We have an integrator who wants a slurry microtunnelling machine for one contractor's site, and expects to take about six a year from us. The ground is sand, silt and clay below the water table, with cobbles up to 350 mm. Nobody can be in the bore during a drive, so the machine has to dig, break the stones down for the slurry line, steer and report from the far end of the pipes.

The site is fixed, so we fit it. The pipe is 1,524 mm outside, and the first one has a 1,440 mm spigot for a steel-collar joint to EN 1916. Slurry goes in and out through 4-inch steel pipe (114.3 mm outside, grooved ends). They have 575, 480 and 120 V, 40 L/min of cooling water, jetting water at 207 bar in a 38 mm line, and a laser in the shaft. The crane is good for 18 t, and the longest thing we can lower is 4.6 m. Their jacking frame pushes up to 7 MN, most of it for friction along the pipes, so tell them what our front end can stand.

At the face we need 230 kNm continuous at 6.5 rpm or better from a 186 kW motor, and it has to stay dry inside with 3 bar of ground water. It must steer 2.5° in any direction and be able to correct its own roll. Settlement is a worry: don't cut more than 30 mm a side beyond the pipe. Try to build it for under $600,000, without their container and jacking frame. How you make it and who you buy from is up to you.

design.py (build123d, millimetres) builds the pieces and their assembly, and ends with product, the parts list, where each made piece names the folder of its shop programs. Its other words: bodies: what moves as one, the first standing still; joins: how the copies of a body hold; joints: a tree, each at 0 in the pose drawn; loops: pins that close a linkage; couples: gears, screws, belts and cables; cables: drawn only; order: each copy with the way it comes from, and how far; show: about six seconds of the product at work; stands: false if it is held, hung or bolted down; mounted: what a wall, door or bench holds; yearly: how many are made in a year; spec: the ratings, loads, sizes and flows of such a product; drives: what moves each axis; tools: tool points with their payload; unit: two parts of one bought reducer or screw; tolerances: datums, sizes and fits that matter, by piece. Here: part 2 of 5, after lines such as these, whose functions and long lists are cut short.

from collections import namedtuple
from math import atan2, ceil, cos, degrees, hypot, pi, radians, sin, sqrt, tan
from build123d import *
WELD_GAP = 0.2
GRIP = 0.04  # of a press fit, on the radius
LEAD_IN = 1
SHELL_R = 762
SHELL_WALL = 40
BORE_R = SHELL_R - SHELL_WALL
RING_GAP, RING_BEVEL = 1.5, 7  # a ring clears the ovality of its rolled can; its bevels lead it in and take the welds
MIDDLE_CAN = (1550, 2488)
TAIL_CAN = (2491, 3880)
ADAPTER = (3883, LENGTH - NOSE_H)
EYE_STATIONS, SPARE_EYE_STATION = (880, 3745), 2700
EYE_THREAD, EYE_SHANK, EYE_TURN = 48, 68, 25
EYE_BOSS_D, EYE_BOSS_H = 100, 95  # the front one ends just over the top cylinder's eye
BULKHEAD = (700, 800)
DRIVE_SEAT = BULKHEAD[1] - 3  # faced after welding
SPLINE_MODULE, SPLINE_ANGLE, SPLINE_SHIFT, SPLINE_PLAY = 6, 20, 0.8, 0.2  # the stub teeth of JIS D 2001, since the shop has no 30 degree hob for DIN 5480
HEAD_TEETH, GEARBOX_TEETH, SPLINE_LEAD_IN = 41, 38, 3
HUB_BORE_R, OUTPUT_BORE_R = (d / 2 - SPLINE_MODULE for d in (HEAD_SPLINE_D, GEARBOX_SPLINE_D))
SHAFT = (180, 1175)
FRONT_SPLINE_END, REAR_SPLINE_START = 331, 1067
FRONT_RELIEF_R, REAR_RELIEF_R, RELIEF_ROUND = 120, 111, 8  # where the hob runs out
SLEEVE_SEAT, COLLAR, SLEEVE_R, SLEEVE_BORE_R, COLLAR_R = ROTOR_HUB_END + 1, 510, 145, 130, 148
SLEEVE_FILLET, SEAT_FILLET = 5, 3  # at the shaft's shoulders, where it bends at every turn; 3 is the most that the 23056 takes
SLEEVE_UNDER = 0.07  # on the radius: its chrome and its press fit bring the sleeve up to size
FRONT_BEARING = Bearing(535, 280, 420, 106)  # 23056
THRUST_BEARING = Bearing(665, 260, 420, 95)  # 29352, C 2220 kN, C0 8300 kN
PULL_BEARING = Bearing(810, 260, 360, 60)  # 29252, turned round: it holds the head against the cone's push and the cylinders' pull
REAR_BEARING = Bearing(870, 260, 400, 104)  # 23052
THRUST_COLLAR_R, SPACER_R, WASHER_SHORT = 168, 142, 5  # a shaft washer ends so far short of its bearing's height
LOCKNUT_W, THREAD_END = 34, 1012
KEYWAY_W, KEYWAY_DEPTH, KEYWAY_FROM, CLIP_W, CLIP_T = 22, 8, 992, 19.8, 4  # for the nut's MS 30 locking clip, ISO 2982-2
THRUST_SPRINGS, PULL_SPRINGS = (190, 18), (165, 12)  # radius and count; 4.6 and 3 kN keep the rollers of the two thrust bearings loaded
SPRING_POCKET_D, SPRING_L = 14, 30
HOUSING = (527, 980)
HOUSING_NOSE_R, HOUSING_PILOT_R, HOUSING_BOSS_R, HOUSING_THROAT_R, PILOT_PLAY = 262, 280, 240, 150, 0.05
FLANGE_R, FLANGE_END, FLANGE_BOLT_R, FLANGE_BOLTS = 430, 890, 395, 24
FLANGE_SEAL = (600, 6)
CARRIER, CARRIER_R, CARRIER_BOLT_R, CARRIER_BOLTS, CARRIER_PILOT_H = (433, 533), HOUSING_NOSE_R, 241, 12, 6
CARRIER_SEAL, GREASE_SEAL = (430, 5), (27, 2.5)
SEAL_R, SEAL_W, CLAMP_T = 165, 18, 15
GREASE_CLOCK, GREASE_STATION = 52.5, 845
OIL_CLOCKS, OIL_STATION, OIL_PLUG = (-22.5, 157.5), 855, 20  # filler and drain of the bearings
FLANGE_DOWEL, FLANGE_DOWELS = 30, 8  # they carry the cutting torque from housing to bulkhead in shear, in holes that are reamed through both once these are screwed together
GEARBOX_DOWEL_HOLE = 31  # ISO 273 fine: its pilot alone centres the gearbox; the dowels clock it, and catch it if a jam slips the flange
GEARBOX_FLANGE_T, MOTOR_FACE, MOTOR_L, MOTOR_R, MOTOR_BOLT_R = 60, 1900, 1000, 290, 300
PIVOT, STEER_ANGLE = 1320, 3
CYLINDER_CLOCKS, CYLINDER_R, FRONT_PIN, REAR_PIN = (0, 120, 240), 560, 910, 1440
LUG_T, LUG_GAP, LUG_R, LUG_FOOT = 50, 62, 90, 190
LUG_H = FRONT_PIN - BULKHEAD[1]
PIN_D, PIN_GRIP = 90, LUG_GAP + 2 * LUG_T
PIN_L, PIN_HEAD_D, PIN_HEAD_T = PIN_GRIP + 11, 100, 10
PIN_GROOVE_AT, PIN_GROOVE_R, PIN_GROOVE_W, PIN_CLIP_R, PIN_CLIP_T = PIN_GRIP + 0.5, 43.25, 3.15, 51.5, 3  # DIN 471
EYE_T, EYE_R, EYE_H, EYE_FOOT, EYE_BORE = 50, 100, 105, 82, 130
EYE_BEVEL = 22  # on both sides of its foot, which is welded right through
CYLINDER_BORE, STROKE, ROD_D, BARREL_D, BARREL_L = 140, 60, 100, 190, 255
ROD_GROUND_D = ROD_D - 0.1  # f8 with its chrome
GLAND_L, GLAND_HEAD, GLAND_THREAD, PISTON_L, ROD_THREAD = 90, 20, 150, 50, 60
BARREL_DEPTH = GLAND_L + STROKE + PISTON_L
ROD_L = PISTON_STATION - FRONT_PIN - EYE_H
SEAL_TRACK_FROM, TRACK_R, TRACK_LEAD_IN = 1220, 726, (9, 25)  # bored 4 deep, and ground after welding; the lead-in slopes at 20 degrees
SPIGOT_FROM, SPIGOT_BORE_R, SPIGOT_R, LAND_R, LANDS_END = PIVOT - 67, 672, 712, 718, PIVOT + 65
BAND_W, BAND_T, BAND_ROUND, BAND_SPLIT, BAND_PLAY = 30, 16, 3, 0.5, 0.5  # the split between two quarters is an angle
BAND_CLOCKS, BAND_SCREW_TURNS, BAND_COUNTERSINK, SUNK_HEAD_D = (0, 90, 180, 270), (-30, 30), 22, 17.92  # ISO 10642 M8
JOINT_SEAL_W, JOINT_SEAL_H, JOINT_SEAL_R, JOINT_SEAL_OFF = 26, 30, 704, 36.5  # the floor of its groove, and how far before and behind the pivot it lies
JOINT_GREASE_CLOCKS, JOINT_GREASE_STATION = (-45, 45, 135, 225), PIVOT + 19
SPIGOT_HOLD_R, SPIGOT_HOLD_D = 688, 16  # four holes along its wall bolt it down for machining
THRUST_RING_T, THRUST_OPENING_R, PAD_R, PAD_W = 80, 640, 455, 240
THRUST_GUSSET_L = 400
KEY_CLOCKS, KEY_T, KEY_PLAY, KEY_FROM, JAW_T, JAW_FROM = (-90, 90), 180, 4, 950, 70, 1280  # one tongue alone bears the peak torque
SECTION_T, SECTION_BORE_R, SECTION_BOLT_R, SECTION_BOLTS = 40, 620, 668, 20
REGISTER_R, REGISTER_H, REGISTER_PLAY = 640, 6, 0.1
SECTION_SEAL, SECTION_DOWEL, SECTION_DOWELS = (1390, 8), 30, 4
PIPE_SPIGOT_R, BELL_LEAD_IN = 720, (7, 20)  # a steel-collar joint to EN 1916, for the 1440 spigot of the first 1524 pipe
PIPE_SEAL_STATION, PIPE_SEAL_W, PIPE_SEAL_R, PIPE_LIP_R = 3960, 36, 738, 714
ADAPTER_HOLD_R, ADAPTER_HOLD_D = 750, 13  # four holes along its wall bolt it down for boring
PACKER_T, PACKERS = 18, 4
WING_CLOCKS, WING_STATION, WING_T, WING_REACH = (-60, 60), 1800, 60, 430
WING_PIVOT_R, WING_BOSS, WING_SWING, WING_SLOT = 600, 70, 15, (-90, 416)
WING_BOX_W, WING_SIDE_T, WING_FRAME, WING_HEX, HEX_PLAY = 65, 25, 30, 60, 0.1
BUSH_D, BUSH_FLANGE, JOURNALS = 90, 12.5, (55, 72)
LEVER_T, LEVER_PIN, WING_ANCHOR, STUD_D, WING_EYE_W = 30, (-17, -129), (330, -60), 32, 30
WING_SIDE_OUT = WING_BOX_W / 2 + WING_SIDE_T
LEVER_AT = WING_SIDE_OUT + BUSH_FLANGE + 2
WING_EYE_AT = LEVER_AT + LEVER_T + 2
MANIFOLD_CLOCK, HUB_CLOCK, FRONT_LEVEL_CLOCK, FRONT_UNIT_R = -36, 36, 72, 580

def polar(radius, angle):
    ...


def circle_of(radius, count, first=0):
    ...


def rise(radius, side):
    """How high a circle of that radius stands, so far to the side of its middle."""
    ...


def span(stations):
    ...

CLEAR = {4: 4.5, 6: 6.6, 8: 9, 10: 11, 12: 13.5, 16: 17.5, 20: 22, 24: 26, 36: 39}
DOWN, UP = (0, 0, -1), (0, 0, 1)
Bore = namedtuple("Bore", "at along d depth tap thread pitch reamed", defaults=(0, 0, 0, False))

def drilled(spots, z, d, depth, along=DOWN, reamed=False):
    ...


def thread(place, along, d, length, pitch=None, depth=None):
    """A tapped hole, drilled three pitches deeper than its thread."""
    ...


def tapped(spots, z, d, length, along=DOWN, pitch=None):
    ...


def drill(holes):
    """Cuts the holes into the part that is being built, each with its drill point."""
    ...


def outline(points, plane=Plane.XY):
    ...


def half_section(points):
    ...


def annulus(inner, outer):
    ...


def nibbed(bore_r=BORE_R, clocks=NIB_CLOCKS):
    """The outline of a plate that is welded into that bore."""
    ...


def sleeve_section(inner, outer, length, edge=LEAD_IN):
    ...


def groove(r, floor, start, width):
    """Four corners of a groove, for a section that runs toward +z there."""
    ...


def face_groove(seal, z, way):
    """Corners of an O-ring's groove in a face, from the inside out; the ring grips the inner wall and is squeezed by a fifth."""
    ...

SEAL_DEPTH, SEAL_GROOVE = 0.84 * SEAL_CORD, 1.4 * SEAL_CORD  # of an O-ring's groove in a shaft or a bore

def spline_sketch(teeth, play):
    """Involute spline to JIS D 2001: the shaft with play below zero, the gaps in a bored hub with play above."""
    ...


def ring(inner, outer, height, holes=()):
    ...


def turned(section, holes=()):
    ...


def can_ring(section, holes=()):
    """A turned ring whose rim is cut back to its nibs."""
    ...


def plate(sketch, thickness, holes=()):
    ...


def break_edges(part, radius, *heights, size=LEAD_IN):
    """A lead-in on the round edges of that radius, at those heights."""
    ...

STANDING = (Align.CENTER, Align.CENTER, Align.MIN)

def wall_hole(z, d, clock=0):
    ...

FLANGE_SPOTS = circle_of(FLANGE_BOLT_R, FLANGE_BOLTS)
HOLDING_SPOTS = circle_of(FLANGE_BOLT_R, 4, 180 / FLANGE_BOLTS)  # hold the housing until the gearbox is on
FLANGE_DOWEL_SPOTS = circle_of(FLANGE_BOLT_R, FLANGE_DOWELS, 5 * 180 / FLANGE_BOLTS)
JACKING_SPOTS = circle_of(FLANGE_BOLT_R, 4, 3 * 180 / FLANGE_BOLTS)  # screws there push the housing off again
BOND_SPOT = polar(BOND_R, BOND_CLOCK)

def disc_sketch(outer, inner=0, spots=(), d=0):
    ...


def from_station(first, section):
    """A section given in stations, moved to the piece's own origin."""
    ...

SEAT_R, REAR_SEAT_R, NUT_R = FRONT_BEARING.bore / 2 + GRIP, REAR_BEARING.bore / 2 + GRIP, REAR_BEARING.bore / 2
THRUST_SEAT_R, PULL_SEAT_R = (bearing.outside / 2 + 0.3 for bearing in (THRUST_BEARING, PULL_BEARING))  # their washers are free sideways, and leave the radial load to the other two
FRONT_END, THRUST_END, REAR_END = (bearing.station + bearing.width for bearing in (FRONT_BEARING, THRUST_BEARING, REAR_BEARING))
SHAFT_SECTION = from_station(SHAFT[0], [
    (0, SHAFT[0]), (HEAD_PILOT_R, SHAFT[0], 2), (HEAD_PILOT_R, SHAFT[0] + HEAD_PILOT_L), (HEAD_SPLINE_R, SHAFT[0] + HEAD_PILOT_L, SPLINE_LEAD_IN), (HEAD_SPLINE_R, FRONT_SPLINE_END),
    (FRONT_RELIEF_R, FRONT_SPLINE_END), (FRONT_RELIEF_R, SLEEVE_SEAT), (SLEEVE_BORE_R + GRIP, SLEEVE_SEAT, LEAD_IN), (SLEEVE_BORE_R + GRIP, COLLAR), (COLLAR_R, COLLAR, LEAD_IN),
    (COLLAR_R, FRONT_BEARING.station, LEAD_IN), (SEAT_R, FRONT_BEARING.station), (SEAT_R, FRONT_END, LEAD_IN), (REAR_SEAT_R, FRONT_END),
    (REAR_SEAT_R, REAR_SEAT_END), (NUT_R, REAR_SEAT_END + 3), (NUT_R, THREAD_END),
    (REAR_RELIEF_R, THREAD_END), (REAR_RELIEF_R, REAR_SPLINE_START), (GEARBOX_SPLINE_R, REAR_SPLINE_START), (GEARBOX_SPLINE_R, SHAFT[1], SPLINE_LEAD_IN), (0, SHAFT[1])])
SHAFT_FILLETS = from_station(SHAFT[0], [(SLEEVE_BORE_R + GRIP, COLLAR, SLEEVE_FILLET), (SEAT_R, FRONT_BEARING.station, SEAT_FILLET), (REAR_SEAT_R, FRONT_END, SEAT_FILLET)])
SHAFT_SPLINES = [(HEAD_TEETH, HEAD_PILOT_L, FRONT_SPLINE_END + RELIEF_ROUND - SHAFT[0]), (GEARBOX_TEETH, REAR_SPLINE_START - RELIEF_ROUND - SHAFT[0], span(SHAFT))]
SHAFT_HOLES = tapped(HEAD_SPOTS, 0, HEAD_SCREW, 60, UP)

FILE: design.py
def make_drive_shaft():
    with BuildPart() as part:
        with BuildSketch(Plane.XZ) as section:
            add(outline(SHAFT_SECTION))
            fillet([v for v in section.vertices() if round(v.X, 1) in (FRONT_RELIEF_R, REAR_RELIEF_R)], RELIEF_ROUND)
            for r, z, radius in SHAFT_FILLETS:
                fillet(section.vertices().sort_by_distance((r, z, 0))[0], radius)
        revolve(axis=Axis.Z)
        for teeth, start, end in SHAFT_SPLINES:
            with BuildSketch(Plane.XY.offset(start)):
                Circle(COLLAR_R)
                Polygon(*[(x * 1.0001, y * 1.0001) for x, y in spline_sketch(teeth, -SPLINE_PLAY)], align=None, mode=Mode.SUBTRACT)
            extrude(amount=end - start, mode=Mode.SUBTRACT)
        with BuildSketch(Plane.YZ.offset(NUT_R - KEYWAY_DEPTH)):
            with Locations((0, KEYWAY_FROM - SHAFT[0] + KEYWAY_W)):
                SlotOverall(2 * KEYWAY_W, KEYWAY_W, rotation=90)
        extrude(amount=KEYWAY_DEPTH, mode=Mode.SUBTRACT)
        drill(SHAFT_HOLES)
    return part.part


SLEEVE_L, SLEEVE_GROUND_R, HUB_SEAL_AT = COLLAR - SLEEVE_SEAT, SLEEVE_R - SLEEVE_UNDER, 12
SLEEVE_SECTION = [(SLEEVE_BORE_R, 0, 2), (SLEEVE_GROUND_R, 0, 2), *groove(SLEEVE_GROUND_R, SLEEVE_R - SEAL_DEPTH, HUB_SEAL_AT, SEAL_GROOVE),
                  (SLEEVE_GROUND_R, SLEEVE_L, 2), (SLEEVE_BORE_R, SLEEVE_L, SLEEVE_FILLET + LEAD_IN)]
SPACER_SECTION = sleeve_section(REAR_SEAT_R + 0.1, SPACER_R, PULL_BEARING.station - THRUST_END + 2 * WASHER_SHORT)
THRUST_COLLAR_BORE_R, THRUST_COLLAR_T = REAR_SEAT_R + 0.1, THRUST_BEARING.station - FRONT_END
THRUST_COLLAR_SPOTS = circle_of(THRUST_COLLAR_R - 11, 4, 45)  # holes that hold it on the mill


def make_wear_sleeve():
    return turned(SLEEVE_SECTION)


def make_thrust_collar():
    """Leads the face load from the shaft's shoulder into the back of the thrust bearing's washer."""
    with BuildPart() as part:
        extrude(annulus(THRUST_COLLAR_BORE_R, THRUST_COLLAR_R), THRUST_COLLAR_T)
        break_edges(part, THRUST_COLLAR_BORE_R, 0, size=SEAT_FILLET)
        drill(drilled(THRUST_COLLAR_SPOTS, THRUST_COLLAR_T, CLEAR[6], THRUST_COLLAR_T + 2))
    return part.part


def make_bearing_spacer():
    """Between the two thrust bearings. Its length is fitted to them, so that the springs lift the idle one's washer by 0.1 at most."""
    return turned(SPACER_SECTION)


HOUSING_L, FLOAT = span(HOUSING), 3  # both radial bearings float; the thrust bearings on the two sides of the web locate the shaft
HOUSING_SECTION = from_station(HOUSING[0], [
    (FRONT_BEARING.outside / 2, HOUSING[0], LEAD_IN), *face_groove(CARRIER_SEAL, HOUSING[0], 1), (HOUSING_NOSE_R, HOUSING[0]), (HOUSING_NOSE_R + 4, BULKHEAD[0]),
    (HOUSING_PILOT_R - PILOT_PLAY, BULKHEAD[0], 2), (HOUSING_PILOT_R - PILOT_PLAY, DRIVE_SEAT), *face_groove(FLANGE_SEAL, DRIVE_SEAT, 1), (FLANGE_R, DRIVE_SEAT), (FLANGE_R - 2, FLANGE_END),
    *face_groove(FLANGE_SEAL, FLANGE_END, -1)[::-1], (HOUSING_BOSS_R, FLANGE_END), (HOUSING_BOSS_R, HOUSING[1], LEAD_IN), (REAR_BEARING.outside / 2, HOUSING[1], LEAD_IN),
    (REAR_BEARING.outside / 2, REAR_BEARING.station - FLOAT), (PULL_SEAT_R, REAR_BEARING.station - FLOAT, LEAD_IN), (PULL_SEAT_R, PULL_BEARING.station), (HOUSING_THROAT_R, PULL_BEARING.station),
    (HOUSING_THROAT_R, THRUST_END), (THRUST_SEAT_R, THRUST_END), (THRUST_SEAT_R, FRONT_END + FLOAT), (FRONT_BEARING.outside / 2, FRONT_END + FLOAT)])
CARRIER_SPOTS = circle_of(CARRIER_BOLT_R, CARRIER_BOLTS)
GREASE_SPOT = polar(CARRIER_BOLT_R, GREASE_CLOCK)
INWARD = (*polar(-1, GREASE_CLOCK), 0)
FLANGE_TOP, FLANGE_T = FLANGE_END - HOUSING[0], FLANGE_END - DRIVE_SEAT
GREASE_INLET = (*polar(FLANGE_R, GREASE_CLOCK), GREASE_STATION - HOUSING[0])
THRUST_SPRING_SPOTS, PULL_SPRING_SPOTS = circle_of(*THRUST_SPRINGS), circle_of(*PULL_SPRINGS)
SPRING_POCKETS = drilled(THRUST_SPRING_SPOTS, THRUST_END - HOUSING[0], SPRING_POCKET_D, SPRING_L, UP) + drilled(PULL_SPRING_SPOTS, PULL_BEARING.station - HOUSING[0], SPRING_POCKET_D, SPRING_L)
JACKING_THREAD_L = 40  # from the rear face; the rest of the hole clears the screw
JACKING_HOLES = drilled(JACKING_SPOTS, FLANGE_TOP - FLANGE_T, CLEAR[20], FLANGE_T - JACKING_THREAD_L, UP) + tapped(JACKING_SPOTS, FLANGE_TOP, 20, JACKING_THREAD_L)
HOLDING_SEAT = 24
HOUSING_HOLES = [
    *tapped(CARRIER_SPOTS, 0, 16, 38, UP), *drilled(FLANGE_SPOTS, FLANGE_TOP, CLEAR[24], FLANGE_T + 2), *drilled(HOLDING_SPOTS, FLANGE_TOP, CLEAR[20], FLANGE_T + 2),
    *drilled(FLANGE_DOWEL_SPOTS, FLANGE_TOP, FLANGE_DOWEL, FLANGE_T + 2, reamed=True), *drilled([GREASE_SPOT], 0, 24, GREASE_INLET[2] + 10, UP),
    thread(GREASE_INLET, INWARD, 16, 16, 1.5, depth=FLANGE_R - CARRIER_BOLT_R), *JACKING_HOLES, *SPRING_POCKETS,
    *[thread((*polar(FLANGE_R, clock), OIL_STATION - HOUSING[0]), (*polar(-1, clock), 0), OIL_PLUG, 18, 1.5, depth=FLANGE_R - PULL_SEAT_R + 2) for clock in OIL_CLOCKS]]
HOLDING_COUNTERBORE = 33


def make_bearing_housing():
    with BuildPart() as part:
        revolve(half_section(HOUSING_SECTION), Axis.Z)
        drill(HOUSING_HOLES)
        with Locations([(x, y, FLANGE_TOP - HOLDING_SEAT) for x, y in HOLDING_SPOTS]):
            Cylinder(HOLDING_COUNTERBORE / 2, HOLDING_SEAT, align=STANDING, mode=Mode.SUBTRACT)
    return part.part


CARRIER_T = span(CARRIER)
CARRIER_FACE, SEAL_STACK, LANTERN_AT = CARRIER_T - CARRIER_PILOT_H, 4 * SEAL_W, 2.5 * SEAL_W
CARRIER_THROAT_R, CARRIER_PILOT_R = COLLAR_R + 1, FRONT_BEARING.outside / 2 - PILOT_PLAY  # the throat backs the inner seal up to its lip
CARRIER_SECTION = [(SEAL_R, 0, LEAD_IN), (CARRIER_R, 0), (CARRIER_R, CARRIER_FACE), (CARRIER_PILOT_R, CARRIER_FACE), (CARRIER_PILOT_R, CARRIER_T, LEAD_IN),
                   (CARRIER_THROAT_R, CARRIER_T), (CARRIER_THROAT_R, SEAL_STACK), (SEAL_R, SEAL_STACK)]

CARRIER_HOLES = [
    *drilled(CARRIER_SPOTS, 0, CLEAR[16], CARRIER_T, UP), *drilled([GREASE_SPOT], CARRIER_FACE, 10, CARRIER_FACE - LANTERN_AT + 3),
    thread((*polar(CARRIER_R, GREASE_CLOCK), LANTERN_AT), INWARD, 12, 18, depth=CARRIER_R - SEAL_R + 2)]


GREASE_SEAT_R, GREASE_SEAT_DEPTH = GREASE_SEAL[0] / 2 + GREASE_SEAL[1] - 0.1, 0.8 * GREASE_SEAL[1]


def make_seal_carrier():
    with BuildPart() as part:
        revolve(half_section(CARRIER_SECTION), Axis.Z)
        drill(CARRIER_HOLES)
        with Locations((*GREASE_SPOT, CARRIER_FACE - GREASE_SEAT_DEPTH)):  # an O-ring leads the grease across the joint
            Cylinder(GREASE_SEAT_R, GREASE_SEAT_DEPTH, align=STANDING, mode=Mode.SUBTRACT)
    return part.part


def make_clamp_ring():
    """Spent grease fills its narrow gaps to the sleeve and the rotor's hub, and keeps grit from the first lip."""
    return plate(disc_sketch(CARRIER_R, SLEEVE_R + 2, CARRIER_SPOTS, CLEAR[16]), CLAMP_T)


LANTERN_R, LANTERN_BORE_R, LANTERN_GROOVE = SEAL_R - 0.2, SLEEVE_R + 3, (10, 4)  # width and depth
LANTERN_SECTION = [(LANTERN_BORE_R, 0), (LANTERN_R, 0), *groove(LANTERN_R, LANTERN_R - LANTERN_GROOVE[1], (SEAL_W - LANTERN_GROOVE[0]) / 2, LANTERN_GROOVE[0]), (LANTERN_R, SEAL_W), (LANTERN_BORE_R, SEAL_W)]
LANTERN_HOLES = [Bore((*polar(LANTERN_R - LANTERN_GROOVE[1], clock), SEAL_W / 2), (*polar(-1, clock), 0), 6, LANTERN_R - LANTERN_BORE_R) for clock in range(0, 360, 45)]


def make_lantern_ring():
    """At any angle, grease runs round its groove and in through eight holes, and pushes out under the two outer seals."""
    return turned(LANTERN_SECTION, LANTERN_HOLES)


def make_lip_seal():
    lip = SLEEVE_R - 1
    return turned([(SEAL_R, 0), (SEAL_R, SEAL_W), (lip + 5, SEAL_W), (lip, 5), (lip + 4, 2), (lip + 9, SEAL_W - 5), (SEAL_R - 5, SEAL_W - 5), (SEAL_R - 5, 0)])


def roller_race(bearing, play):
    """The sphere on which the rollers run, from one face to the other."""
    middle = (bearing.bore + 3 * bearing.outside) / 8
    return [(middle - 5 + play, 0), (middle + play, bearing.width / 4), (middle + play, 3 * bearing.width / 4), (middle - 5 + play, bearing.width)]


def inner_ring(bearing):
    return turned([(bearing.bore / 2, 0, 3), *roller_race(bearing, 0), (bearing.bore / 2, bearing.width, 3)])


def outer_ring(bearing):
    return turned([(bearing.outside / 2, 0, 3), (bearing.outside / 2, bearing.width, 3), *roller_race(bearing, 0.05)[::-1]])


def thrust_race(bearing, play):
    """The slope on which the rollers run, from the outside in."""
    return [(bearing.outside / 2 - 8, 0.4 * bearing.width + play), (bearing.bore / 2 + 15, bearing.width - WASHER_SHORT + play)]


def shaft_washer(bearing):
    return turned([(bearing.bore / 2, 0, 2), (bearing.outside / 2 - 8, 0), *thrust_race(bearing, 0), (bearing.bore / 2, bearing.width - WASHER_SHORT, LEAD_IN)])


def housing_washer(bearing):
    outer, inner = thrust_race(bearing, 0.05)
    return turned([outer, (bearing.outside / 2, outer[1]), (bearing.outside / 2, bearing.width, 2), (inner[0], bearing.width), inner])


NUT_SLOT_R, NUT_SLOT_W, CLIP_SCREW_R = NUT_R + 15, 20, NUT_R + 7.5
LOCKNUT_HOLES = tapped([(CLIP_SCREW_R, 0)], LOCKNUT_W, 8, 16)


def make_locknut():
    with BuildPart() as part:
        revolve(half_section([(NUT_R, 0), (NUT_R + 15, 0), (NUT_R + 25, 6), (NUT_R + 25, LOCKNUT_W), (NUT_R, LOCKNUT_W)]), Axis.Z)
        with PolarLocations(NUT_SLOT_R + NUT_SLOT_W / 2, 8):
            Box(NUT_SLOT_W, NUT_SLOT_W, LOCKNUT_W, align=STANDING, mode=Mode.SUBTRACT)
        drill(LOCKNUT_HOLES)
    return part.part


def make_locking_clip():
    """Its tongue lies in the shaft's keyway, and its hook in a slot of the nut."""
    tongue, hook = NUT_R - KEYWAY_DEPTH + 1, NUT_SLOT_R + 0.5
    with BuildPart() as part:
        extrude(half_section([(tongue, 0), (hook, 0), (hook, -8), (hook + CLIP_T, -8), (hook + CLIP_T, CLIP_T, 2), (tongue, CLIP_T)]), CLIP_W / 2, both=True)
        drill(drilled([(CLIP_SCREW_R, 0)], CLIP_T, CLEAR[8], CLIP_T))
    return part.part


GEARBOX_L = MOTOR_FACE - FLANGE_END
GEAR_STAGES = ((350, 440), (280, 700), (220, 900))  # outside radius and end of each planetary stage
OUTPUT_FROM, SUN_FROM, OUTPUT_END = REAR_SPLINE_START - FLANGE_END - 10, 320, 420
MOTOR_SPOTS = circle_of(MOTOR_BOLT_R, 8, 22.5)
MOTOR_FLANGE_R, MOTOR_FLANGE_T, MOTOR_PILOT_R, MOTOR_SHAFT = 330, 25, 275, (40, 170)  # FF600
MOTOR_KEY = (22, 140, 5)
GEARBOX_JACKING_SPOTS = circle_of(FLANGE_BOLT_R, 4, 9 * 180 / FLANGE_BOLTS)  # screws there push the gearbox off the housing
GEARBOX_HOLES = tapped(MOTOR_SPOTS, GEARBOX_L, 20, 40) + tapped(GEARBOX_JACKING_SPOTS, GEARBOX_FLANGE_T, 20, GEARBOX_FLANGE_T)
WATER_PORT = (18, 30)  # radius and height


def on_side(radius, clock, z):
    """On a round unit, with z pointing out of it."""
    return Rot(Z=clock) * Pos(radius, 0, z) * Rot(Y=90)


JACKET_PORTS = [on_side(GEAR_STAGES[2][0] - 2, clock, 800) for clock in (-75, -100)]
GEARBOX_SOCKET = on_side(GEAR_STAGES[0][0] - 1, HUB_CLOCK, 320)  # of the oil's thermometer


def make_gearbox_case():
    (r3, z3), (r2, z2), (r1, z1) = GEAR_STAGES
    with BuildPart() as part:
        revolve(half_section([
            (HOUSING_BOSS_R + PILOT_PLAY, 0, 2), (FLANGE_R, 0), (FLANGE_R, GEARBOX_FLANGE_T), (r3, GEARBOX_FLANGE_T), (r3, z3, 15), (r2, z3), (r2, z2, 15), (r1, z2), (r1, z1),
            (MOTOR_FLANGE_R, GEARBOX_L - 50), (MOTOR_FLANGE_R, GEARBOX_L), (MOTOR_PILOT_R + 0.05, GEARBOX_L), (MOTOR_PILOT_R + 0.05, GEARBOX_L - 8), (70.1, GEARBOX_L - 8),
            (70.1, OUTPUT_END + 0.5), (290.1, OUTPUT_END + 0.5), (290.1, OUTPUT_FROM + 59.5), (170.1, OUTPUT_FROM + 59.5), (170.1, OUTPUT_FROM - 10), (HOUSING_BOSS_R + PILOT_PLAY, OUTPUT_FROM - 10)]), Axis.Z)
        with Locations(JACKET_PORTS):
            Cylinder(*WATER_PORT, align=STANDING)
        with Locations(GEARBOX_SOCKET):
            Cylinder(8, 14, align=STANDING)
        drill(GEARBOX_HOLES + drilled(FLANGE_SPOTS, GEARBOX_FLANGE_T, CLEAR[24], GEARBOX_FLANGE_T) + drilled(FLANGE_DOWEL_SPOTS, GEARBOX_FLANGE_T, GEARBOX_DOWEL_HOLE, GEARBOX_FLANGE_T))
    return part.part


def make_gearbox_output():
    """The last planet carrier, with its hollow splined hub."""
    with BuildPart() as part:
        revolve(half_section([(0, OUTPUT_FROM), (170, OUTPUT_FROM), (170, OUTPUT_FROM + 60), (290, OUTPUT_FROM + 60), (290, OUTPUT_END), (70.1, OUTPUT_END), (70.1, SUN_FROM - 0.2), (0, SUN_FROM - 0.2)]), Axis.Z)
        with BuildSketch():
            Circle(OUTPUT_BORE_R)
            add(outline(spline_sketch(GEARBOX_TEETH, SPLINE_PLAY)))
        extrude(amount=SHAFT[1] - FLANGE_END + 5, dir=UP, mode=Mode.SUBTRACT)
    return part.part


def make_gearbox_input():
    with BuildPart() as part:
        revolve(half_section([(0, SUN_FROM), (70, SUN_FROM), (70, GEARBOX_L - 10), (MOTOR_SHAFT[0], GEARBOX_L - 10, 2), (MOTOR_SHAFT[0], GEARBOX_L - 175), (0, GEARBOX_L - 175)]), Axis.Z)
        with Locations((MOTOR_SHAFT[0], 0, GEARBOX_L - 175)):
            Box(2 * MOTOR_KEY[2] + 0.8, MOTOR_KEY[0] + 0.04, 175, align=STANDING, mode=Mode.SUBTRACT)
    return part.part


TERMINAL_BOX = (MOTOR_R + 55, 0, MOTOR_L - 150)
WATER_PORTS = [Pos(*polar(230, -50), MOTOR_L), on_side(MOTOR_R - 14, -75, 230)]  # in at the back, out at the front
MOTOR_GLANDS = [(TERMINAL_BOX[0] + 10, side, MOTOR_L - 30) for side in (-40, 50)]


def make_motor_stator():
    with BuildPart() as part:
        revolve(half_section([
            (50.1, -6), (MOTOR_PILOT_R, -6, 1), (MOTOR_PILOT_R, 0), (MOTOR_FLANGE_R, 0), (MOTOR_FLANGE_R, MOTOR_FLANGE_T), (240, MOTOR_FLANGE_T), (240, 170), (MOTOR_R - 12, 170, 10),
            (MOTOR_R - 12, MOTOR_L, 20), (0, MOTOR_L), (0, MOTOR_L - 30), (50.1, MOTOR_L - 30), (50.1, MOTOR_L - 120), (166, MOTOR_L - 120), (166, 200), (50.1, 200)]), Axis.Z)
        with Locations(TERMINAL_BOX):
            Box(150, 180, 240)
        with Locations(WATER_PORTS):
            Cylinder(*WATER_PORT, align=STANDING)
        with Locations(MOTOR_GLANDS):
            Cylinder(32, 40, align=STANDING)
        drill(drilled(MOTOR_SPOTS, MOTOR_FLANGE_T, CLEAR[20], MOTOR_FLANGE_T))
    return part.part


def make_motor_rotor():
    r, length = MOTOR_SHAFT
    with BuildPart() as part:
        revolve(half_section([(0, -length), (r, -length, 2), (r, -8), (50, -8), (50, 200.5), (165, 200.5), (165, MOTOR_L - 120.5), (50, MOTOR_L - 120.5), (50, MOTOR_L - 31), (0, MOTOR_L - 31)]), Axis.Z)
        with Locations((r, 0, 10 - length)):
            Box(2 * MOTOR_KEY[2], MOTOR_KEY[0], MOTOR_KEY[1], align=STANDING)
    return part.part


# ---------------------------------------------------------------- steering joint

def eared(radius, height, foot, bore):
    """A round head on the origin, with straight flanks down to a foot at x = height."""
    reach = hypot(height, foot / 2)
    touch = polar(radius, degrees(atan2(foot / 2, height) + atan2(rise(reach, radius), radius)))
    with BuildSketch() as sketch:
        with BuildLine():
            Polyline(touch, (height, foot / 2), (height, -foot / 2), (touch[0], -touch[1]))
            ThreePointArc(touch, (-radius, 0), (touch[0], -touch[1]))
        make_face()
        if bore:
            Circle(bore / 2, mode=Mode.SUBTRACT)
    return sketch.sketch


def lug_sketch(bore=PIN_D):
    return eared(LUG_R, LUG_H, LUG_FOOT, bore)


def make_lug():
    with BuildPart() as part:
        extrude(lug_sketch(), LUG_T)
        break_edges(part, PIN_D / 2, 0, LUG_T)
    return part.part


EYE_SEAT_R = EYE_BORE / 2 - GRIP


def eye_sketch(bore=2 * EYE_SEAT_R):
    return eared(EYE_R, EYE_H, EYE_FOOT, bore)


def make_cylinder_eye():
    with BuildPart() as part:
        extrude(eye_sketch(), EYE_T)
        break_edges(part, EYE_SEAT_R, 0, EYE_T)
        for z, way in ((0, 1), (EYE_T, -1)):
            split(bisect_by=Plane((EYE_H - EYE_BEVEL, 0, z), z_dir=(-1, 0, way)))
    return part.part


PIN_R = PIN_D / 2 - 0.03
PIN_SECTION = [(0, -PIN_HEAD_T), (PIN_HEAD_D / 2, -PIN_HEAD_T, LEAD_IN), (PIN_HEAD_D / 2, 0), (PIN_R + 0.8, 0), (PIN_R, 0.8),
               *groove(PIN_R, PIN_GROOVE_R, PIN_GROOVE_AT, PIN_GROOVE_W), (PIN_R, PIN_L, 2), (0, PIN_L)]


def make_steering_pin():
    return turned(PIN_SECTION)


def circlip(groove_r, outer_r, thickness):
    with BuildPart() as part:
        extrude(annulus(groove_r, outer_r), thickness)
        with Locations((outer_r, 0, 0)):
            Box(outer_r, groove_r / 3, thickness, align=STANDING, mode=Mode.SUBTRACT)
    return part.part


BALL_R, BALL_W, SOCKET_W = 57.5, 60, 50  # GE 90 UK-2RS to ISO 12240-1, series E, which needs no grease


def make_bearing_ball():
    with BuildPart() as part:
        Sphere(BALL_R)
        Cylinder(BALL_R, BALL_W, mode=Mode.INTERSECT)
        Cylinder(PIN_D / 2, BALL_W, mode=Mode.SUBTRACT)
    return part.part


def make_bearing_socket():
    with BuildPart() as part:
        Cylinder(EYE_BORE / 2, SOCKET_W)
        Sphere(BALL_R + 0.08, mode=Mode.SUBTRACT)
    return part.part


BORE, THREAD_R, GLAND_THREAD_L = CYLINDER_BORE / 2, GLAND_THREAD / 2, 36
MOUTH_R, HONED_FROM = BORE + 2, GLAND_L - 2  # the front port opens into the wider mouth, so that no seal rubs across it
PROBE_D, PROBE_L, PROBE_THREAD, PROBE_RECESS = 10, 115, 24, (25, 8)  # the stroke sensor stands in the barrel's floor, and reaches into the rod
PROBE_SEAT = BARREL_DEPTH + PROBE_RECESS[1]
BARREL_SECTION = [(THREAD_R, 0, 2), (BARREL_D / 2, 0, LEAD_IN), (BARREL_D / 2, BARREL_L, 8), (0, BARREL_L), (0, PROBE_SEAT), (PROBE_RECESS[0], PROBE_SEAT), (PROBE_RECESS[0], BARREL_DEPTH),
                  (BORE, BARREL_DEPTH), (BORE, HONED_FROM), (MOUTH_R, HONED_FROM - 8), (MOUTH_R, GLAND_THREAD_L + 10, LEAD_IN), (THREAD_R + 0.3, GLAND_THREAD_L + 10),
                  (THREAD_R + 0.3, GLAND_THREAD_L), (THREAD_R, GLAND_THREAD_L)]
PORT_PAD, OIL_PORTS, PROBE_SOCKET_AT = BARREL_D / 2 - 4, (GLAND_L - 18, BARREL_DEPTH - 8), PROBE_SEAT + 23
PAD_FROM = 55
BARREL_HOLES = [*[thread((PORT_PAD, 0, z), (-1, 0, 0), 16, 13, 1.5, depth=PORT_PAD - BORE + 1) for z in OIL_PORTS],
                thread((0, 0, PROBE_SEAT), UP, PROBE_THREAD, 17, 1.5, depth=29), thread((-PORT_PAD, 0, PROBE_SOCKET_AT), (1, 0, 0), 12, 12, 1, depth=PORT_PAD - 8)]


def make_cylinder_barrel():
    with BuildPart() as part:
        revolve(half_section(BARREL_SECTION), Axis.Z)
        with Locations([(way * (PORT_PAD + 5), 0, PAD_FROM) for way in (-1, 1)]):  # flats for the valves and the stroke sensor's socket
            Box(10, BARREL_D, BARREL_L, align=STANDING, mode=Mode.SUBTRACT)
        drill(BARREL_HOLES)
    return part.part


Seat = namedtuple("Seat", "floor start width")  # the groove of a seal or a guide ring
GUIDE_T, BACK_UP_T = 2.5, 1.7
SCRAPER, ROD_SEAL, ROD_GUIDE = Seat(ROD_D / 2 + 5, -15, 7), Seat(ROD_D / 2 + 7.5, 12, 14), Seat(ROD_D / 2 + GUIDE_T, 50, 25)
GLAND_SEAL, GLAND_NOSE = Seat(MOUTH_R - SEAL_DEPTH, 51, BACK_UP_T + SEAL_GROOVE), (BORE - 4, 64)
PISTON_SEAL, PISTON_GUIDES = Seat(BORE - 11.5, 17, 16), [Seat(BORE - GUIDE_T, start, 9.7) for start in (4, 36.3)]
GLAND_R, GLAND_BORE_R, PISTON_R = MOUTH_R - 0.04, ROD_D / 2 + 0.15, BORE - 0.15  # only the guide rings touch rod and bore
GLAND_SECTION = [
    (GLAND_BORE_R, -GLAND_HEAD, LEAD_IN), (BARREL_D / 2 - 5, -GLAND_HEAD, 2), (BARREL_D / 2 - 5, 0), (THREAD_R - 2.5, 0), (THREAD_R - 2.5, 7), (THREAD_R, 7), (THREAD_R, GLAND_THREAD_L, 2),
    (GLAND_R, GLAND_THREAD_L), *groove(GLAND_R, *GLAND_SEAL), (GLAND_R, GLAND_NOSE[1], LEAD_IN), GLAND_NOSE, (GLAND_NOSE[0], GLAND_L, 2), (GLAND_BORE_R, GLAND_L, LEAD_IN),
    *(corner for seat in (ROD_GUIDE, ROD_SEAL, SCRAPER) for corner in groove(GLAND_BORE_R, *seat)[::-1])]
GLAND_HOLES = drilled(circle_of(75, 2), -GLAND_HEAD, 10, 10, UP)  # for a pin spanner
NECK_R, LOCK_AT = ROD_THREAD / 2 - 2.5, 41  # the ring on the rod's neck seals the piston's thread, and a set screw under a guide ring locks it
PISTON_SECTION = [(NECK_R + SEAL_DEPTH, 0, LEAD_IN), (PISTON_R, 0, 2), *(corner for seat in (PISTON_GUIDES[0], PISTON_SEAL, PISTON_GUIDES[1]) for corner in groove(PISTON_R, *seat)),
                  (PISTON_R, PISTON_L, 2), (ROD_THREAD / 2, PISTON_L, 2), (ROD_THREAD / 2, SEAL_GROOVE), (NECK_R + SEAL_DEPTH, SEAL_GROOVE)]
PISTON_HOLES = [*drilled(circle_of(50, 2), PISTON_L, 10, 10), thread((0, BORE - GUIDE_T, LOCK_AT), (0, -1, 0), 8, BORE - ROD_THREAD / 2)]
ROD_END, MAGNET_L, PROBE_HOLE = ROD_L + PISTON_L - 2, 25, 14
ROD_SECTION = [(0, 0), (ROD_GROUND_D / 2, 0, LEAD_IN), (ROD_GROUND_D / 2, ROD_L, 2), (NECK_R, ROD_L), (NECK_R, ROD_L + SEAL_GROOVE),
               (ROD_THREAD / 2, ROD_L + SEAL_GROOVE), (ROD_THREAD / 2, ROD_END, 2), (0, ROD_END)]
ROD_HOLES = [*drilled([(0, 0)], ROD_END, PROBE_HOLE, PROBE_L + 5), thread((0, 0, ROD_END), DOWN, PROBE_THREAD, MAGNET_L + 3, 1.5)]


def make_cylinder_gland():
    return turned(GLAND_SECTION, GLAND_HOLES)


def make_piston():
    return turned(PISTON_SECTION, PISTON_HOLES)


def make_piston_rod():
    return turned(ROD_SECTION, ROD_HOLES)


def guide_ring(seat, face_r):
    """Fills its groove up to the face that it runs on."""
    inner, outer = sorted((seat.floor, face_r))
    return turned(sleeve_section(inner, outer, seat.width - 0.2, 0.4))


def make_piston_seal():
    """A cap between two anti-extrusion rings, on a rubber ring that presses it out."""
    floor, width, edge = PISTON_SEAL.floor - 0.4, PISTON_SEAL.width - 0.4, BORE - 0.03
    return turned([(floor, 2.5), (floor + 7, 0), (edge, 0), (edge, 3), (BORE + 0.8, 4), (BORE + 0.8, width - 4), (edge, width - 3), (edge, width), (floor + 7, width), (floor, width - 2.5)])


def make_rod_seal():
    """A U-cup that opens toward the oil, on its back-up ring."""
    inner, outer, width = ROD_D / 2, ROD_SEAL.floor, ROD_SEAL.width - 1
    return turned([(inner + 0.03, 0), (outer, 0), (outer, 6), (outer + 0.6, width - 1), (outer - 2, width), (outer - 3.75, 8), (inner + 2, width), (inner - 0.6, width - 1), (inner + 0.03, 6)])


def make_scraper():
    inner, outer, width = ROD_D / 2, SCRAPER.floor + 0.3, SCRAPER.width - 0.3
    return turned([(inner - 0.5, 0), (inner + 1, 0), (inner + 2, 2), (outer, 0), (outer, width), (inner + 1, width)])


def make_stroke_sensor():
    return threaded_fitting(PROBE_THREAD, 14, 30, plain_body(PROBE_D, PROBE_L + PROBE_RECESS[1]))


MAGNET_COLLAR_D, MAGNET_COLLAR_T = 32, 1.5


def make_position_magnet():
    """Its collar is tightened on the rod's end, under the piston's rear face."""
    shank, collar, top = PROBE_THREAD / 2, MAGNET_COLLAR_D / 2, MAGNET_L + MAGNET_COLLAR_T
    return turned([(PROBE_HOLE / 2, 0), (shank, 0), (shank, MAGNET_L), (collar, MAGNET_L), (collar, top), (PROBE_HOLE / 2, top)])


PILOT_BAND_R = TRACK_R - BAND_PLAY
BAND_SEAT = Seat(PILOT_BAND_R - BAND_T, PIVOT - SPIGOT_FROM - BAND_W / 2 - 0.25, BAND_W + 0.5)
JOINT_SEAL_SEATS = [Seat(JOINT_SEAL_R, PIVOT - SPIGOT_FROM + way * JOINT_SEAL_OFF - JOINT_SEAL_W / 2 - 0.5, JOINT_SEAL_W + 1) for way in (-1, 1)]
SPIGOT_L, LANDS_L = MIDDLE_CAN[0] - SPIGOT_FROM, LANDS_END - SPIGOT_FROM
SPIGOT_SEATS = (JOINT_SEAL_SEATS[0], BAND_SEAT, JOINT_SEAL_SEATS[1])
SPIGOT_SECTION = [(SPIGOT_BORE_R, 0), (LAND_R, 0, 3), *(corner for seat in SPIGOT_SEATS for corner in groove(LAND_R, *seat)), (LAND_R, LANDS_L), (SPIGOT_R, LANDS_L),
                  (SPIGOT_R, SPIGOT_L), (SPIGOT_BORE_R, SPIGOT_L)]
JOINT_GREASE_PORTS = [((*polar(SPIGOT_BORE_R - 0.5, clock), JOINT_GREASE_STATION - SPIGOT_FROM), (*polar(1, clock), 0)) for clock in JOINT_GREASE_CLOCKS]
SPIGOT_HOLD_SPOTS = circle_of(SPIGOT_HOLD_R, 4, 50)
BAND_SCREW_CLOCKS = [clock + turn for clock in BAND_CLOCKS for turn in BAND_SCREW_TURNS]
SPIGOT_HOLES = [*(hole for port in JOINT_GREASE_PORTS for hole in (thread(*port, 16, 14, 1.5), Bore(*port, 5, LAND_R - SPIGOT_BORE_R + 2))),
                *(thread((*polar(BAND_SEAT.floor, clock), PIVOT - SPIGOT_FROM), (*polar(-1, clock), 0), 8, 14) for clock in BAND_SCREW_CLOCKS)]
BAND_ARC = 360 / len(BAND_CLOCKS) - BAND_SPLIT
BAND_HOLES = [Bore((*polar(PILOT_BAND_R, turn), 0), (*polar(-1, turn), 0), CLEAR[8], BAND_T + 2) for turn in BAND_SCREW_TURNS]


def make_spigot():
    """Machined after welding. Grease fills the room between its seals, and what lifts the rear lip covers the open track."""
    return turned(SPIGOT_SECTION, SPIGOT_HOLES + drilled(SPIGOT_HOLD_SPOTS, SPIGOT_L, SPIGOT_HOLD_D, SPIGOT_L + 2))


def make_pilot_band():
    """A quarter of the bronze ring that lies on the pivot: the front shield bears on it and tilts about it. The screws' heads lie 2 under its face."""
    with BuildPart() as part:
        with BuildSketch(Plane.XZ.rotated((0, 0, -BAND_ARC / 2))):
            with Locations((PILOT_BAND_R - BAND_T / 2, 0)):
                RectangleRounded(BAND_T, BAND_W, BAND_ROUND)
        revolve(axis=Axis.Z, revolution_arc=BAND_ARC)
        drill(BAND_HOLES)
        with Locations([Plane(hole.at, z_dir=hole.along) for hole in BAND_HOLES]):
            Cone(BAND_COUNTERSINK / 2, 0, BAND_COUNTERSINK / 2, align=STANDING, mode=Mode.SUBTRACT)
    return part.part


def make_joint_seal():
    """30 high when free, in a gap of 22. The skirt's mouth folds its lip rearward over its heel, as drawn: ground water presses it tight, and grease lifts it."""
    foot = JOINT_SEAL_R - 2.5  # it is moulded short, and stretched into its groove
    lip, heel = TRACK_R + 3, foot + 8
    return turned([(foot, 0), (LAND_R - 3, 0), (lip, 20), (lip - 4, 24), (heel, 12), (heel, JOINT_SEAL_W), (foot, JOINT_SEAL_W)])


def thrust_ring_sketch(stock=0):
    with BuildSketch() as opening:
        Circle(THRUST_OPENING_R)
        with PolarLocations(PAD_R + PAD_W, len(CYLINDER_CLOCKS)):
            RectangleRounded(2 * PAD_W, PAD_W, 30, mode=Mode.SUBTRACT)
        fillet([v for v in opening.vertices() if hypot(v.X, v.Y) > THRUST_OPENING_R - 1 and abs(v.Y) > 1], 40)
    with BuildSketch() as sketch:
        add(nibbed(BORE_R + stock))
        add(opening.sketch, mode=Mode.SUBTRACT)
    return sketch.sketch


THRUST_RING_HOLES = drilled(SPIGOT_HOLD_SPOTS, THRUST_RING_T, SPIGOT_HOLD_D, THRUST_RING_T + 2) + tapped([BOND_SPOT], THRUST_RING_T, 12, 26)


def make_thrust_ring():
    with BuildPart() as part:
        extrude(thrust_ring_sketch(), THRUST_RING_T, dir=UP)
        revolve(half_section([(0, 0), (BORE_R, 0, RING_BEVEL), (BORE_R, THRUST_RING_T, RING_BEVEL), (0, THRUST_RING_T)]), Axis.Z, mode=Mode.INTERSECT)
        drill(THRUST_RING_HOLES)
    return part.part


THRUST_GUSSET_R = rise(BORE_R, PIN_GRIP / 2) - 0.1


def make_thrust_gusset():
    """Behind each rear lug: it leads the cylinder's force from the ring into the shell."""
    depth = PAD_R + 5 - THRUST_GUSSET_R
    return plate(outline([(0, 0, 15), (0, depth), (30, depth), (THRUST_GUSSET_L, -30), (THRUST_GUSSET_L, 0)]), LUG_T)


KEY_FOOT_R, JAW_FOOT_R = rise(BORE_R, KEY_T / 2) - 0.1, rise(SPIGOT_BORE_R, KEY_T / 2 + KEY_PLAY + JAW_T) - 0.1
KEY_FOOT_L, JAW_L, JAW_H = 230, MIDDLE_CAN[0] - JAW_FROM, 80  # the jaws leave room for the stroke sensors' leads
KEY_FOOT_STOCK, JAW_FOOT_STOCK = 7, 15  # their feet are milled to the bores that they are welded into
KEY_L, KEY_H, KEY_STEP = PIVOT + 50 - KEY_FROM, 140, 65  # the tongue steps in to pass the spigot
KEY_HOLES = [Bore((KEY_L - 40, -KEY_H, KEY_T / 2 + side), (0, 1, 0), 7.5, KEY_H - KEY_STEP) for side in (-40, 40)]  # they hold it on the mill


def seated(sketch, thickness, bore_r, centre, holes=()):
    """A plate that stands edgewise in a bore about that centre, and fits it with its foot."""
    with BuildPart() as part:
        extrude(sketch, thickness, dir=UP)
        with BuildSketch(Plane.YZ):
            with Locations(centre):
                Circle(bore_r - WELD_GAP)
        extrude(amount=bore_r, both=True, mode=Mode.INTERSECT)
        if holes:
            drill(holes)
    return part.part


def torque_arm_sketch():
    with BuildSketch() as sketch:
        Polygon((0, KEY_FOOT_STOCK), (0, -50), (130, -KEY_H), (KEY_L, -KEY_H), (KEY_L, -KEY_STEP), (KEY_FOOT_L, -KEY_STEP), (KEY_FOOT_L, KEY_FOOT_STOCK), align=None)
        fillet(sketch.vertices().group_by(Axis.X)[-1], 20)
        fillet(sketch.vertices().sort_by_distance((KEY_FOOT_L, -KEY_STEP, 0))[0], 40)
    return sketch.sketch


def make_torque_arm():
    """Its foot is welded to the skirt all round, with a fillet of 20."""
    return seated(torque_arm_sketch(), KEY_T, BORE_R, (-KEY_FOOT_R, KEY_T / 2), KEY_HOLES)


def torque_jaw_sketch():
    return outline([(-JAW_L / 2, JAW_FOOT_STOCK), (-JAW_L / 2, -JAW_H, 25), (JAW_L / 2, -JAW_H, 25), (JAW_L / 2, JAW_FOOT_STOCK)])


def make_torque_jaw():
    """Both ends are alike, so that it fits either side of a tongue."""
    return seated(torque_jaw_sketch(), JAW_T, SPIGOT_BORE_R, (-JAW_FOOT_R, -KEY_T / 2 - KEY_PLAY))


# ---------------------------------------------------------------- rear shield

WING_SLOT_ANGLE = degrees((WING_BOX_W + 1) / (SHELL_R - SHELL_WALL / 2))

def make_middle_can():
    start, end = (WING_STATION - MIDDLE_CAN[0] + x for x in WING_SLOT)
    with BuildPart() as part:
        extrude(annulus(BORE_R, SHELL_R), span(MIDDLE_CAN))
        for clock in WING_CLOCKS:
            wedge = [(0, 0), *(polar(SHELL_R + 10, clock + way * WING_SLOT_ANGLE / 2) for way in (-1, 1))]
            extrude(outline(wedge, Plane.XY.offset(start)), end - start, dir=UP, mode=Mode.SUBTRACT)
    return part.part


TAIL_HOLES = [wall_hole(station - TAIL_CAN[0], EYE_BOSS_D) for station in (EYE_STATIONS[1], SPARE_EYE_STATION)]


def make_tail_can():
    return ring(BORE_R, SHELL_R, span(TAIL_CAN), TAIL_HOLES)


ADAPTER_L, ADAPTER_HOLD_SPOTS = span(ADAPTER), circle_of(ADAPTER_HOLD_R, 4, 45)
PIPE_SEAL_SEAT = Seat(PIPE_SEAL_R, PIPE_SEAL_STATION - ADAPTER[0] - 0.5, PIPE_SEAL_W + 1)
ADAPTER_SECTION = [(BORE_R, 0), (SHELL_R, 0), (SHELL_R, ADAPTER_L), (BORE_R + BELL_LEAD_IN[0], ADAPTER_L), (BORE_R, ADAPTER_L - BELL_LEAD_IN[1]), *groove(BORE_R, *PIPE_SEAL_SEAT)[::-1]]


def make_adapter_ring():
    """The collar that takes the first pipe's spigot 88 deep. It is bored right through, and centres the spigot within 2."""
    return turned(ADAPTER_SECTION, drilled(ADAPTER_HOLD_SPOTS, ADAPTER_L, ADAPTER_HOLD_D, ADAPTER_L + 2))


def make_pipe_seal():
    """A sliding wedge on a broad foot. The spigot squeezes it by 6, and still by 4 when it lies against the far side of the collar."""
    foot, toe = PIPE_SEAL_R + 0.5, PIPE_SEAL_R - 3
    return turned([(foot, 0), (foot, PIPE_SEAL_W), (toe, PIPE_SEAL_W), (toe, 25), (BORE_R, 24), (PIPE_LIP_R, 10), (PIPE_LIP_R, 5), (toe, 4), (toe, 0)])


SECTION_SPOTS, SECTION_DOWEL_SPOTS = circle_of(SECTION_BOLT_R, SECTION_BOLTS, 180 / SECTION_BOLTS), circle_of(SECTION_BOLT_R, SECTION_DOWELS)
REGISTER_FLOOR = SECTION_T - REGISTER_H - 1
TAPPED_FLANGE_SECTION = [(SECTION_BORE_R, 0), (BORE_R, 0, RING_BEVEL), (BORE_R, SECTION_T, RING_BEVEL), *face_groove(SECTION_SEAL, SECTION_T, -1)[::-1], (REGISTER_R, SECTION_T, LEAD_IN),
                         (REGISTER_R, REGISTER_FLOOR), (SECTION_BORE_R, REGISTER_FLOOR)]
PLAIN_FLANGE_SECTION = [(SECTION_BORE_R, -REGISTER_H), (REGISTER_R - REGISTER_PLAY, -REGISTER_H, LEAD_IN), (REGISTER_R - REGISTER_PLAY, 0),
                        (BORE_R, 0, RING_BEVEL), (BORE_R, SECTION_T, RING_BEVEL), (SECTION_BORE_R, SECTION_T)]
TAPPED_FLANGE_HOLES = tapped(SECTION_SPOTS, SECTION_T, 20, SECTION_T) + drilled(SECTION_DOWEL_SPOTS, SECTION_T, SECTION_DOWEL, SECTION_T + 2, reamed=True)
PLAIN_FLANGE_HOLES = drilled(SECTION_SPOTS, SECTION_T, CLEAR[20], SECTION_T + 2) + drilled(SECTION_DOWEL_SPOTS, SECTION_T, SECTION_DOWEL + 0.25, SECTION_T + 2)


def make_tapped_flange():
    return can_ring(TAPPED_FLANGE_SECTION, TAPPED_FLANGE_HOLES)


def make_plain_flange():
    return can_ring(PLAIN_FLANGE_SECTION, PLAIN_FLANGE_HOLES)


def make_packer():
    """Spreads the pipe's thrust over the flange; the bolts' heads lie sunk in it."""
    with BuildPart() as part:
        with BuildSketch():
            add(annulus(SECTION_BORE_R, PIPE_SPIGOT_R - 8))
            with Locations((LEAD_IN, LEAD_IN)):
                Rectangle(SHELL_R, SHELL_R, align=Align.MIN, mode=Mode.INTERSECT)
            with Locations(SECTION_SPOTS):
                Circle(22, mode=Mode.SUBTRACT)
        extrude(amount=PACKER_T)
    return part.part


def make_lifting_eye():
    """Forged in alloy steel. In a plumb lift the front one carries 12 t; both are unscrewed before the machine enters the ground."""
    with BuildPart() as part:
        revolve(half_section([(0, -EYE_SHANK), (EYE_THREAD / 2, -EYE_SHANK, 3), (EYE_THREAD / 2, 0), (48, 0), (48, 8), (32, 38), (0, 38)]), Axis.Z)
        with Locations(Pos(0, 0, 90) * Rot(X=90)):
            Torus(64, 19)
    return part.part


# ---------------------------------------------------------------- anti-roll wings

WING_TOP = SHELL_R - 1 - WING_PIVOT_R
POCKET_ROOM = (WING_SLOT[0] - 2, WING_REACH + 6, -WING_BOSS - 6)  # front, back and floor


def wing_sketch():
    with BuildSketch() as sketch:
        with BuildLine():
            Polyline((-WING_BOSS, 0), (-45, WING_TOP), (rise(WING_REACH, WING_TOP), WING_TOP))
            ThreePointArc((rise(WING_REACH, WING_TOP), WING_TOP), (WING_REACH, 0), (rise(WING_REACH, WING_BOSS), -WING_BOSS))
            Line((rise(WING_REACH, WING_BOSS), -WING_BOSS), (0, -WING_BOSS))
            ThreePointArc((0, -WING_BOSS), polar(WING_BOSS, 225), (-WING_BOSS, 0))
        make_face()
    return sketch.sketch


def with_hexagon(sketch, thickness, holes=()):
    with BuildPart() as part:
        extrude(sketch, thickness, dir=UP)
        with BuildSketch():
            RegularPolygon((WING_HEX + HEX_PLAY) / 2, 6, major_radius=False)
        extrude(amount=thickness, mode=Mode.SUBTRACT)
        if holes:
            drill(holes)
    return part.part


def make_wing():
    return with_hexagon(wing_sketch(), WING_T)


def pocket_side_sketch(bore=BUSH_D):
    front, back, floor = POCKET_ROOM
    top = rise(BORE_R, WING_SIDE_OUT) - WING_PIVOT_R - 0.1
    with BuildSketch() as sketch:
        add(outline([(front - WING_FRAME + 8, top), (front - WING_FRAME + 8, floor - WING_FRAME + 8, 15), (back + WING_FRAME - 8, floor - WING_FRAME + 8, 15), (back + WING_FRAME - 8, top)]))
        Circle(bore / 2, mode=Mode.SUBTRACT)
    return sketch.sketch


def make_pocket_side():
    with BuildPart() as part:
        extrude(pocket_side_sketch(), WING_SIDE_T, dir=UP)
        break_edges(part, BUSH_D / 2, 0, WING_SIDE_T)
    return part.part


def make_pocket_frame():
    front, back, floor = POCKET_ROOM
    top = rise(BORE_R, WING_BOX_W / 2) - WING_PIVOT_R - 0.1
    return plate(outline([(front, top), (front - WING_FRAME, top), (front - WING_FRAME, floor - WING_FRAME, 20), (back + WING_FRAME, floor - WING_FRAME, 20),
                          (back + WING_FRAME, top), (back, top), (back, floor), (front, floor)]), WING_BOX_W)


WING_SHAFT = (-WING_SIDE_OUT - BUSH_FLANGE - 0.3, LEVER_AT + LEVER_T - 0.5)
SMALL_JOURNAL, LARGE_JOURNAL = (d / 2 - 0.08 for d in JOURNALS)  # pressing closes the bushes by 0.07, which leaves 0.09 of play
HEX_CORNER_R, SEAL_RAMP = 34, 6  # the hexagon passes clear of the O-ring, and a ramp of 18 degrees before each journal opens it
WING_SHAFT_SECTION = [(0, WING_SHAFT[0]), (SMALL_JOURNAL - 2, WING_SHAFT[0]), (SMALL_JOURNAL, WING_SHAFT[0] + SEAL_RAMP), (SMALL_JOURNAL, -WING_T / 2), (HEX_CORNER_R, -WING_T / 2, LEAD_IN),
                      (HEX_CORNER_R, WING_T / 2), (LARGE_JOURNAL, WING_T / 2 + SEAL_RAMP), (LARGE_JOURNAL, WING_SHAFT[1]), (0, WING_SHAFT[1])]
WING_SHAFT_HEXAGONS = [(-WING_T / 2, WING_T / 2), (LEVER_AT, WING_SHAFT[1])]
WING_SHAFT_HOLES = tapped([(0, 0)], WING_SHAFT[0], 16, 28, UP) + tapped([(0, 0)], WING_SHAFT[1], 16, 28)


def make_wing_shaft():
    with BuildPart() as part:
        revolve(half_section(WING_SHAFT_SECTION), Axis.Z)
        for start, end in WING_SHAFT_HEXAGONS:
            with BuildSketch(Plane.XY.offset(start)):
                Circle(LARGE_JOURNAL + 1)
                RegularPolygon(WING_HEX / 2, 6, major_radius=False, mode=Mode.SUBTRACT)
            extrude(amount=end - start, mode=Mode.SUBTRACT)
        drill(WING_SHAFT_HOLES)
    return part.part


BUSH_SEAL_AT = 9


def bush_section(journal):
    r, top = journal / 2, WING_SIDE_T + BUSH_FLANGE
    return [(r, 0, LEAD_IN), (BUSH_D / 2 + GRIP, 0, LEAD_IN), (BUSH_D / 2 + GRIP, WING_SIDE_T), (BUSH_D / 2 + 7, WING_SIDE_T), (BUSH_D / 2 + 7, top, LEAD_IN), (r, top, LEAD_IN),
            *groove(r, r + SEAL_DEPTH, BUSH_SEAL_AT, SEAL_GROOVE)[::-1]]


def make_small_bush():
    return turned(bush_section(JOURNALS[0]))


def make_large_bush():
    return turned(bush_section(JOURNALS[1]))


LEVER_HOLES = drilled([LEVER_PIN], LEVER_T, STUD_D, LEVER_T + 2, reamed=True)


def lever_sketch(bore=WING_HEX - 2):
    boss, end, length = 58, 38, hypot(*LEVER_PIN)
    way, splay = degrees(atan2(LEVER_PIN[1], LEVER_PIN[0])), degrees(atan2(rise(length, boss - end), boss - end))
    pin = Vector(LEVER_PIN)
    with BuildSketch() as sketch:
        with BuildLine():
            hub = ThreePointArc(polar(boss, way + splay), polar(boss, way + 180), polar(boss, way - splay))
            tip = ThreePointArc(pin + polar(end, way + splay), pin + polar(end, way), pin + polar(end, way - splay))
            Line(hub @ 0, tip @ 0)
            Line(hub @ 1, tip @ 1)
        make_face()
        Circle(bore / 2, mode=Mode.SUBTRACT)
    return sketch.sketch


def make_wing_lever():
    return with_hexagon(lever_sketch(), LEVER_T, LEVER_HOLES)


STUD_R, CLIP_AT, CLIP_R = STUD_D / 2 - 0.03, WING_EYE_W + 0.5, 15.15
STUD_END = [(STUD_R, 0), *groove(STUD_R, CLIP_R, CLIP_AT, 1.6), (STUD_R, CLIP_AT + 6, LEAD_IN), (0, CLIP_AT + 6)]  # groove for DIN 471
LEVER_STUD_SECTION = [(0, -LEVER_T - 2), (STUD_R, -LEVER_T - 2, 5), (STUD_R, -2), (22, -2), (22, 0), *STUD_END]  # the chamfer takes the weld
ANCHOR_STUD_SECTION = [(0, WING_SIDE_OUT - WING_EYE_AT), (30, WING_SIDE_OUT - WING_EYE_AT, 5), (30, 0, LEAD_IN), *STUD_END]


def make_lever_stud():
    return turned(LEVER_STUD_SECTION)


def make_anchor_stud():
    return turned(ANCHOR_STUD_SECTION)


END_WASHER_T = 8


def make_end_washer():
    return plate(disc_sketch(42, CLEAR[16] / 2), END_WASHER_T)


WING_CYLINDER_L = hypot(WING_ANCHOR[0] - LEVER_PIN[0], WING_ANCHOR[1] - LEVER_PIN[1])
WING_SOCKET = (140, 30, 0)
WING_PORTS, WING_PORT_R, WING_EYE_R, WING_BORE_R, WING_ROD_R = (70, 210), 28, 30, 25, 14
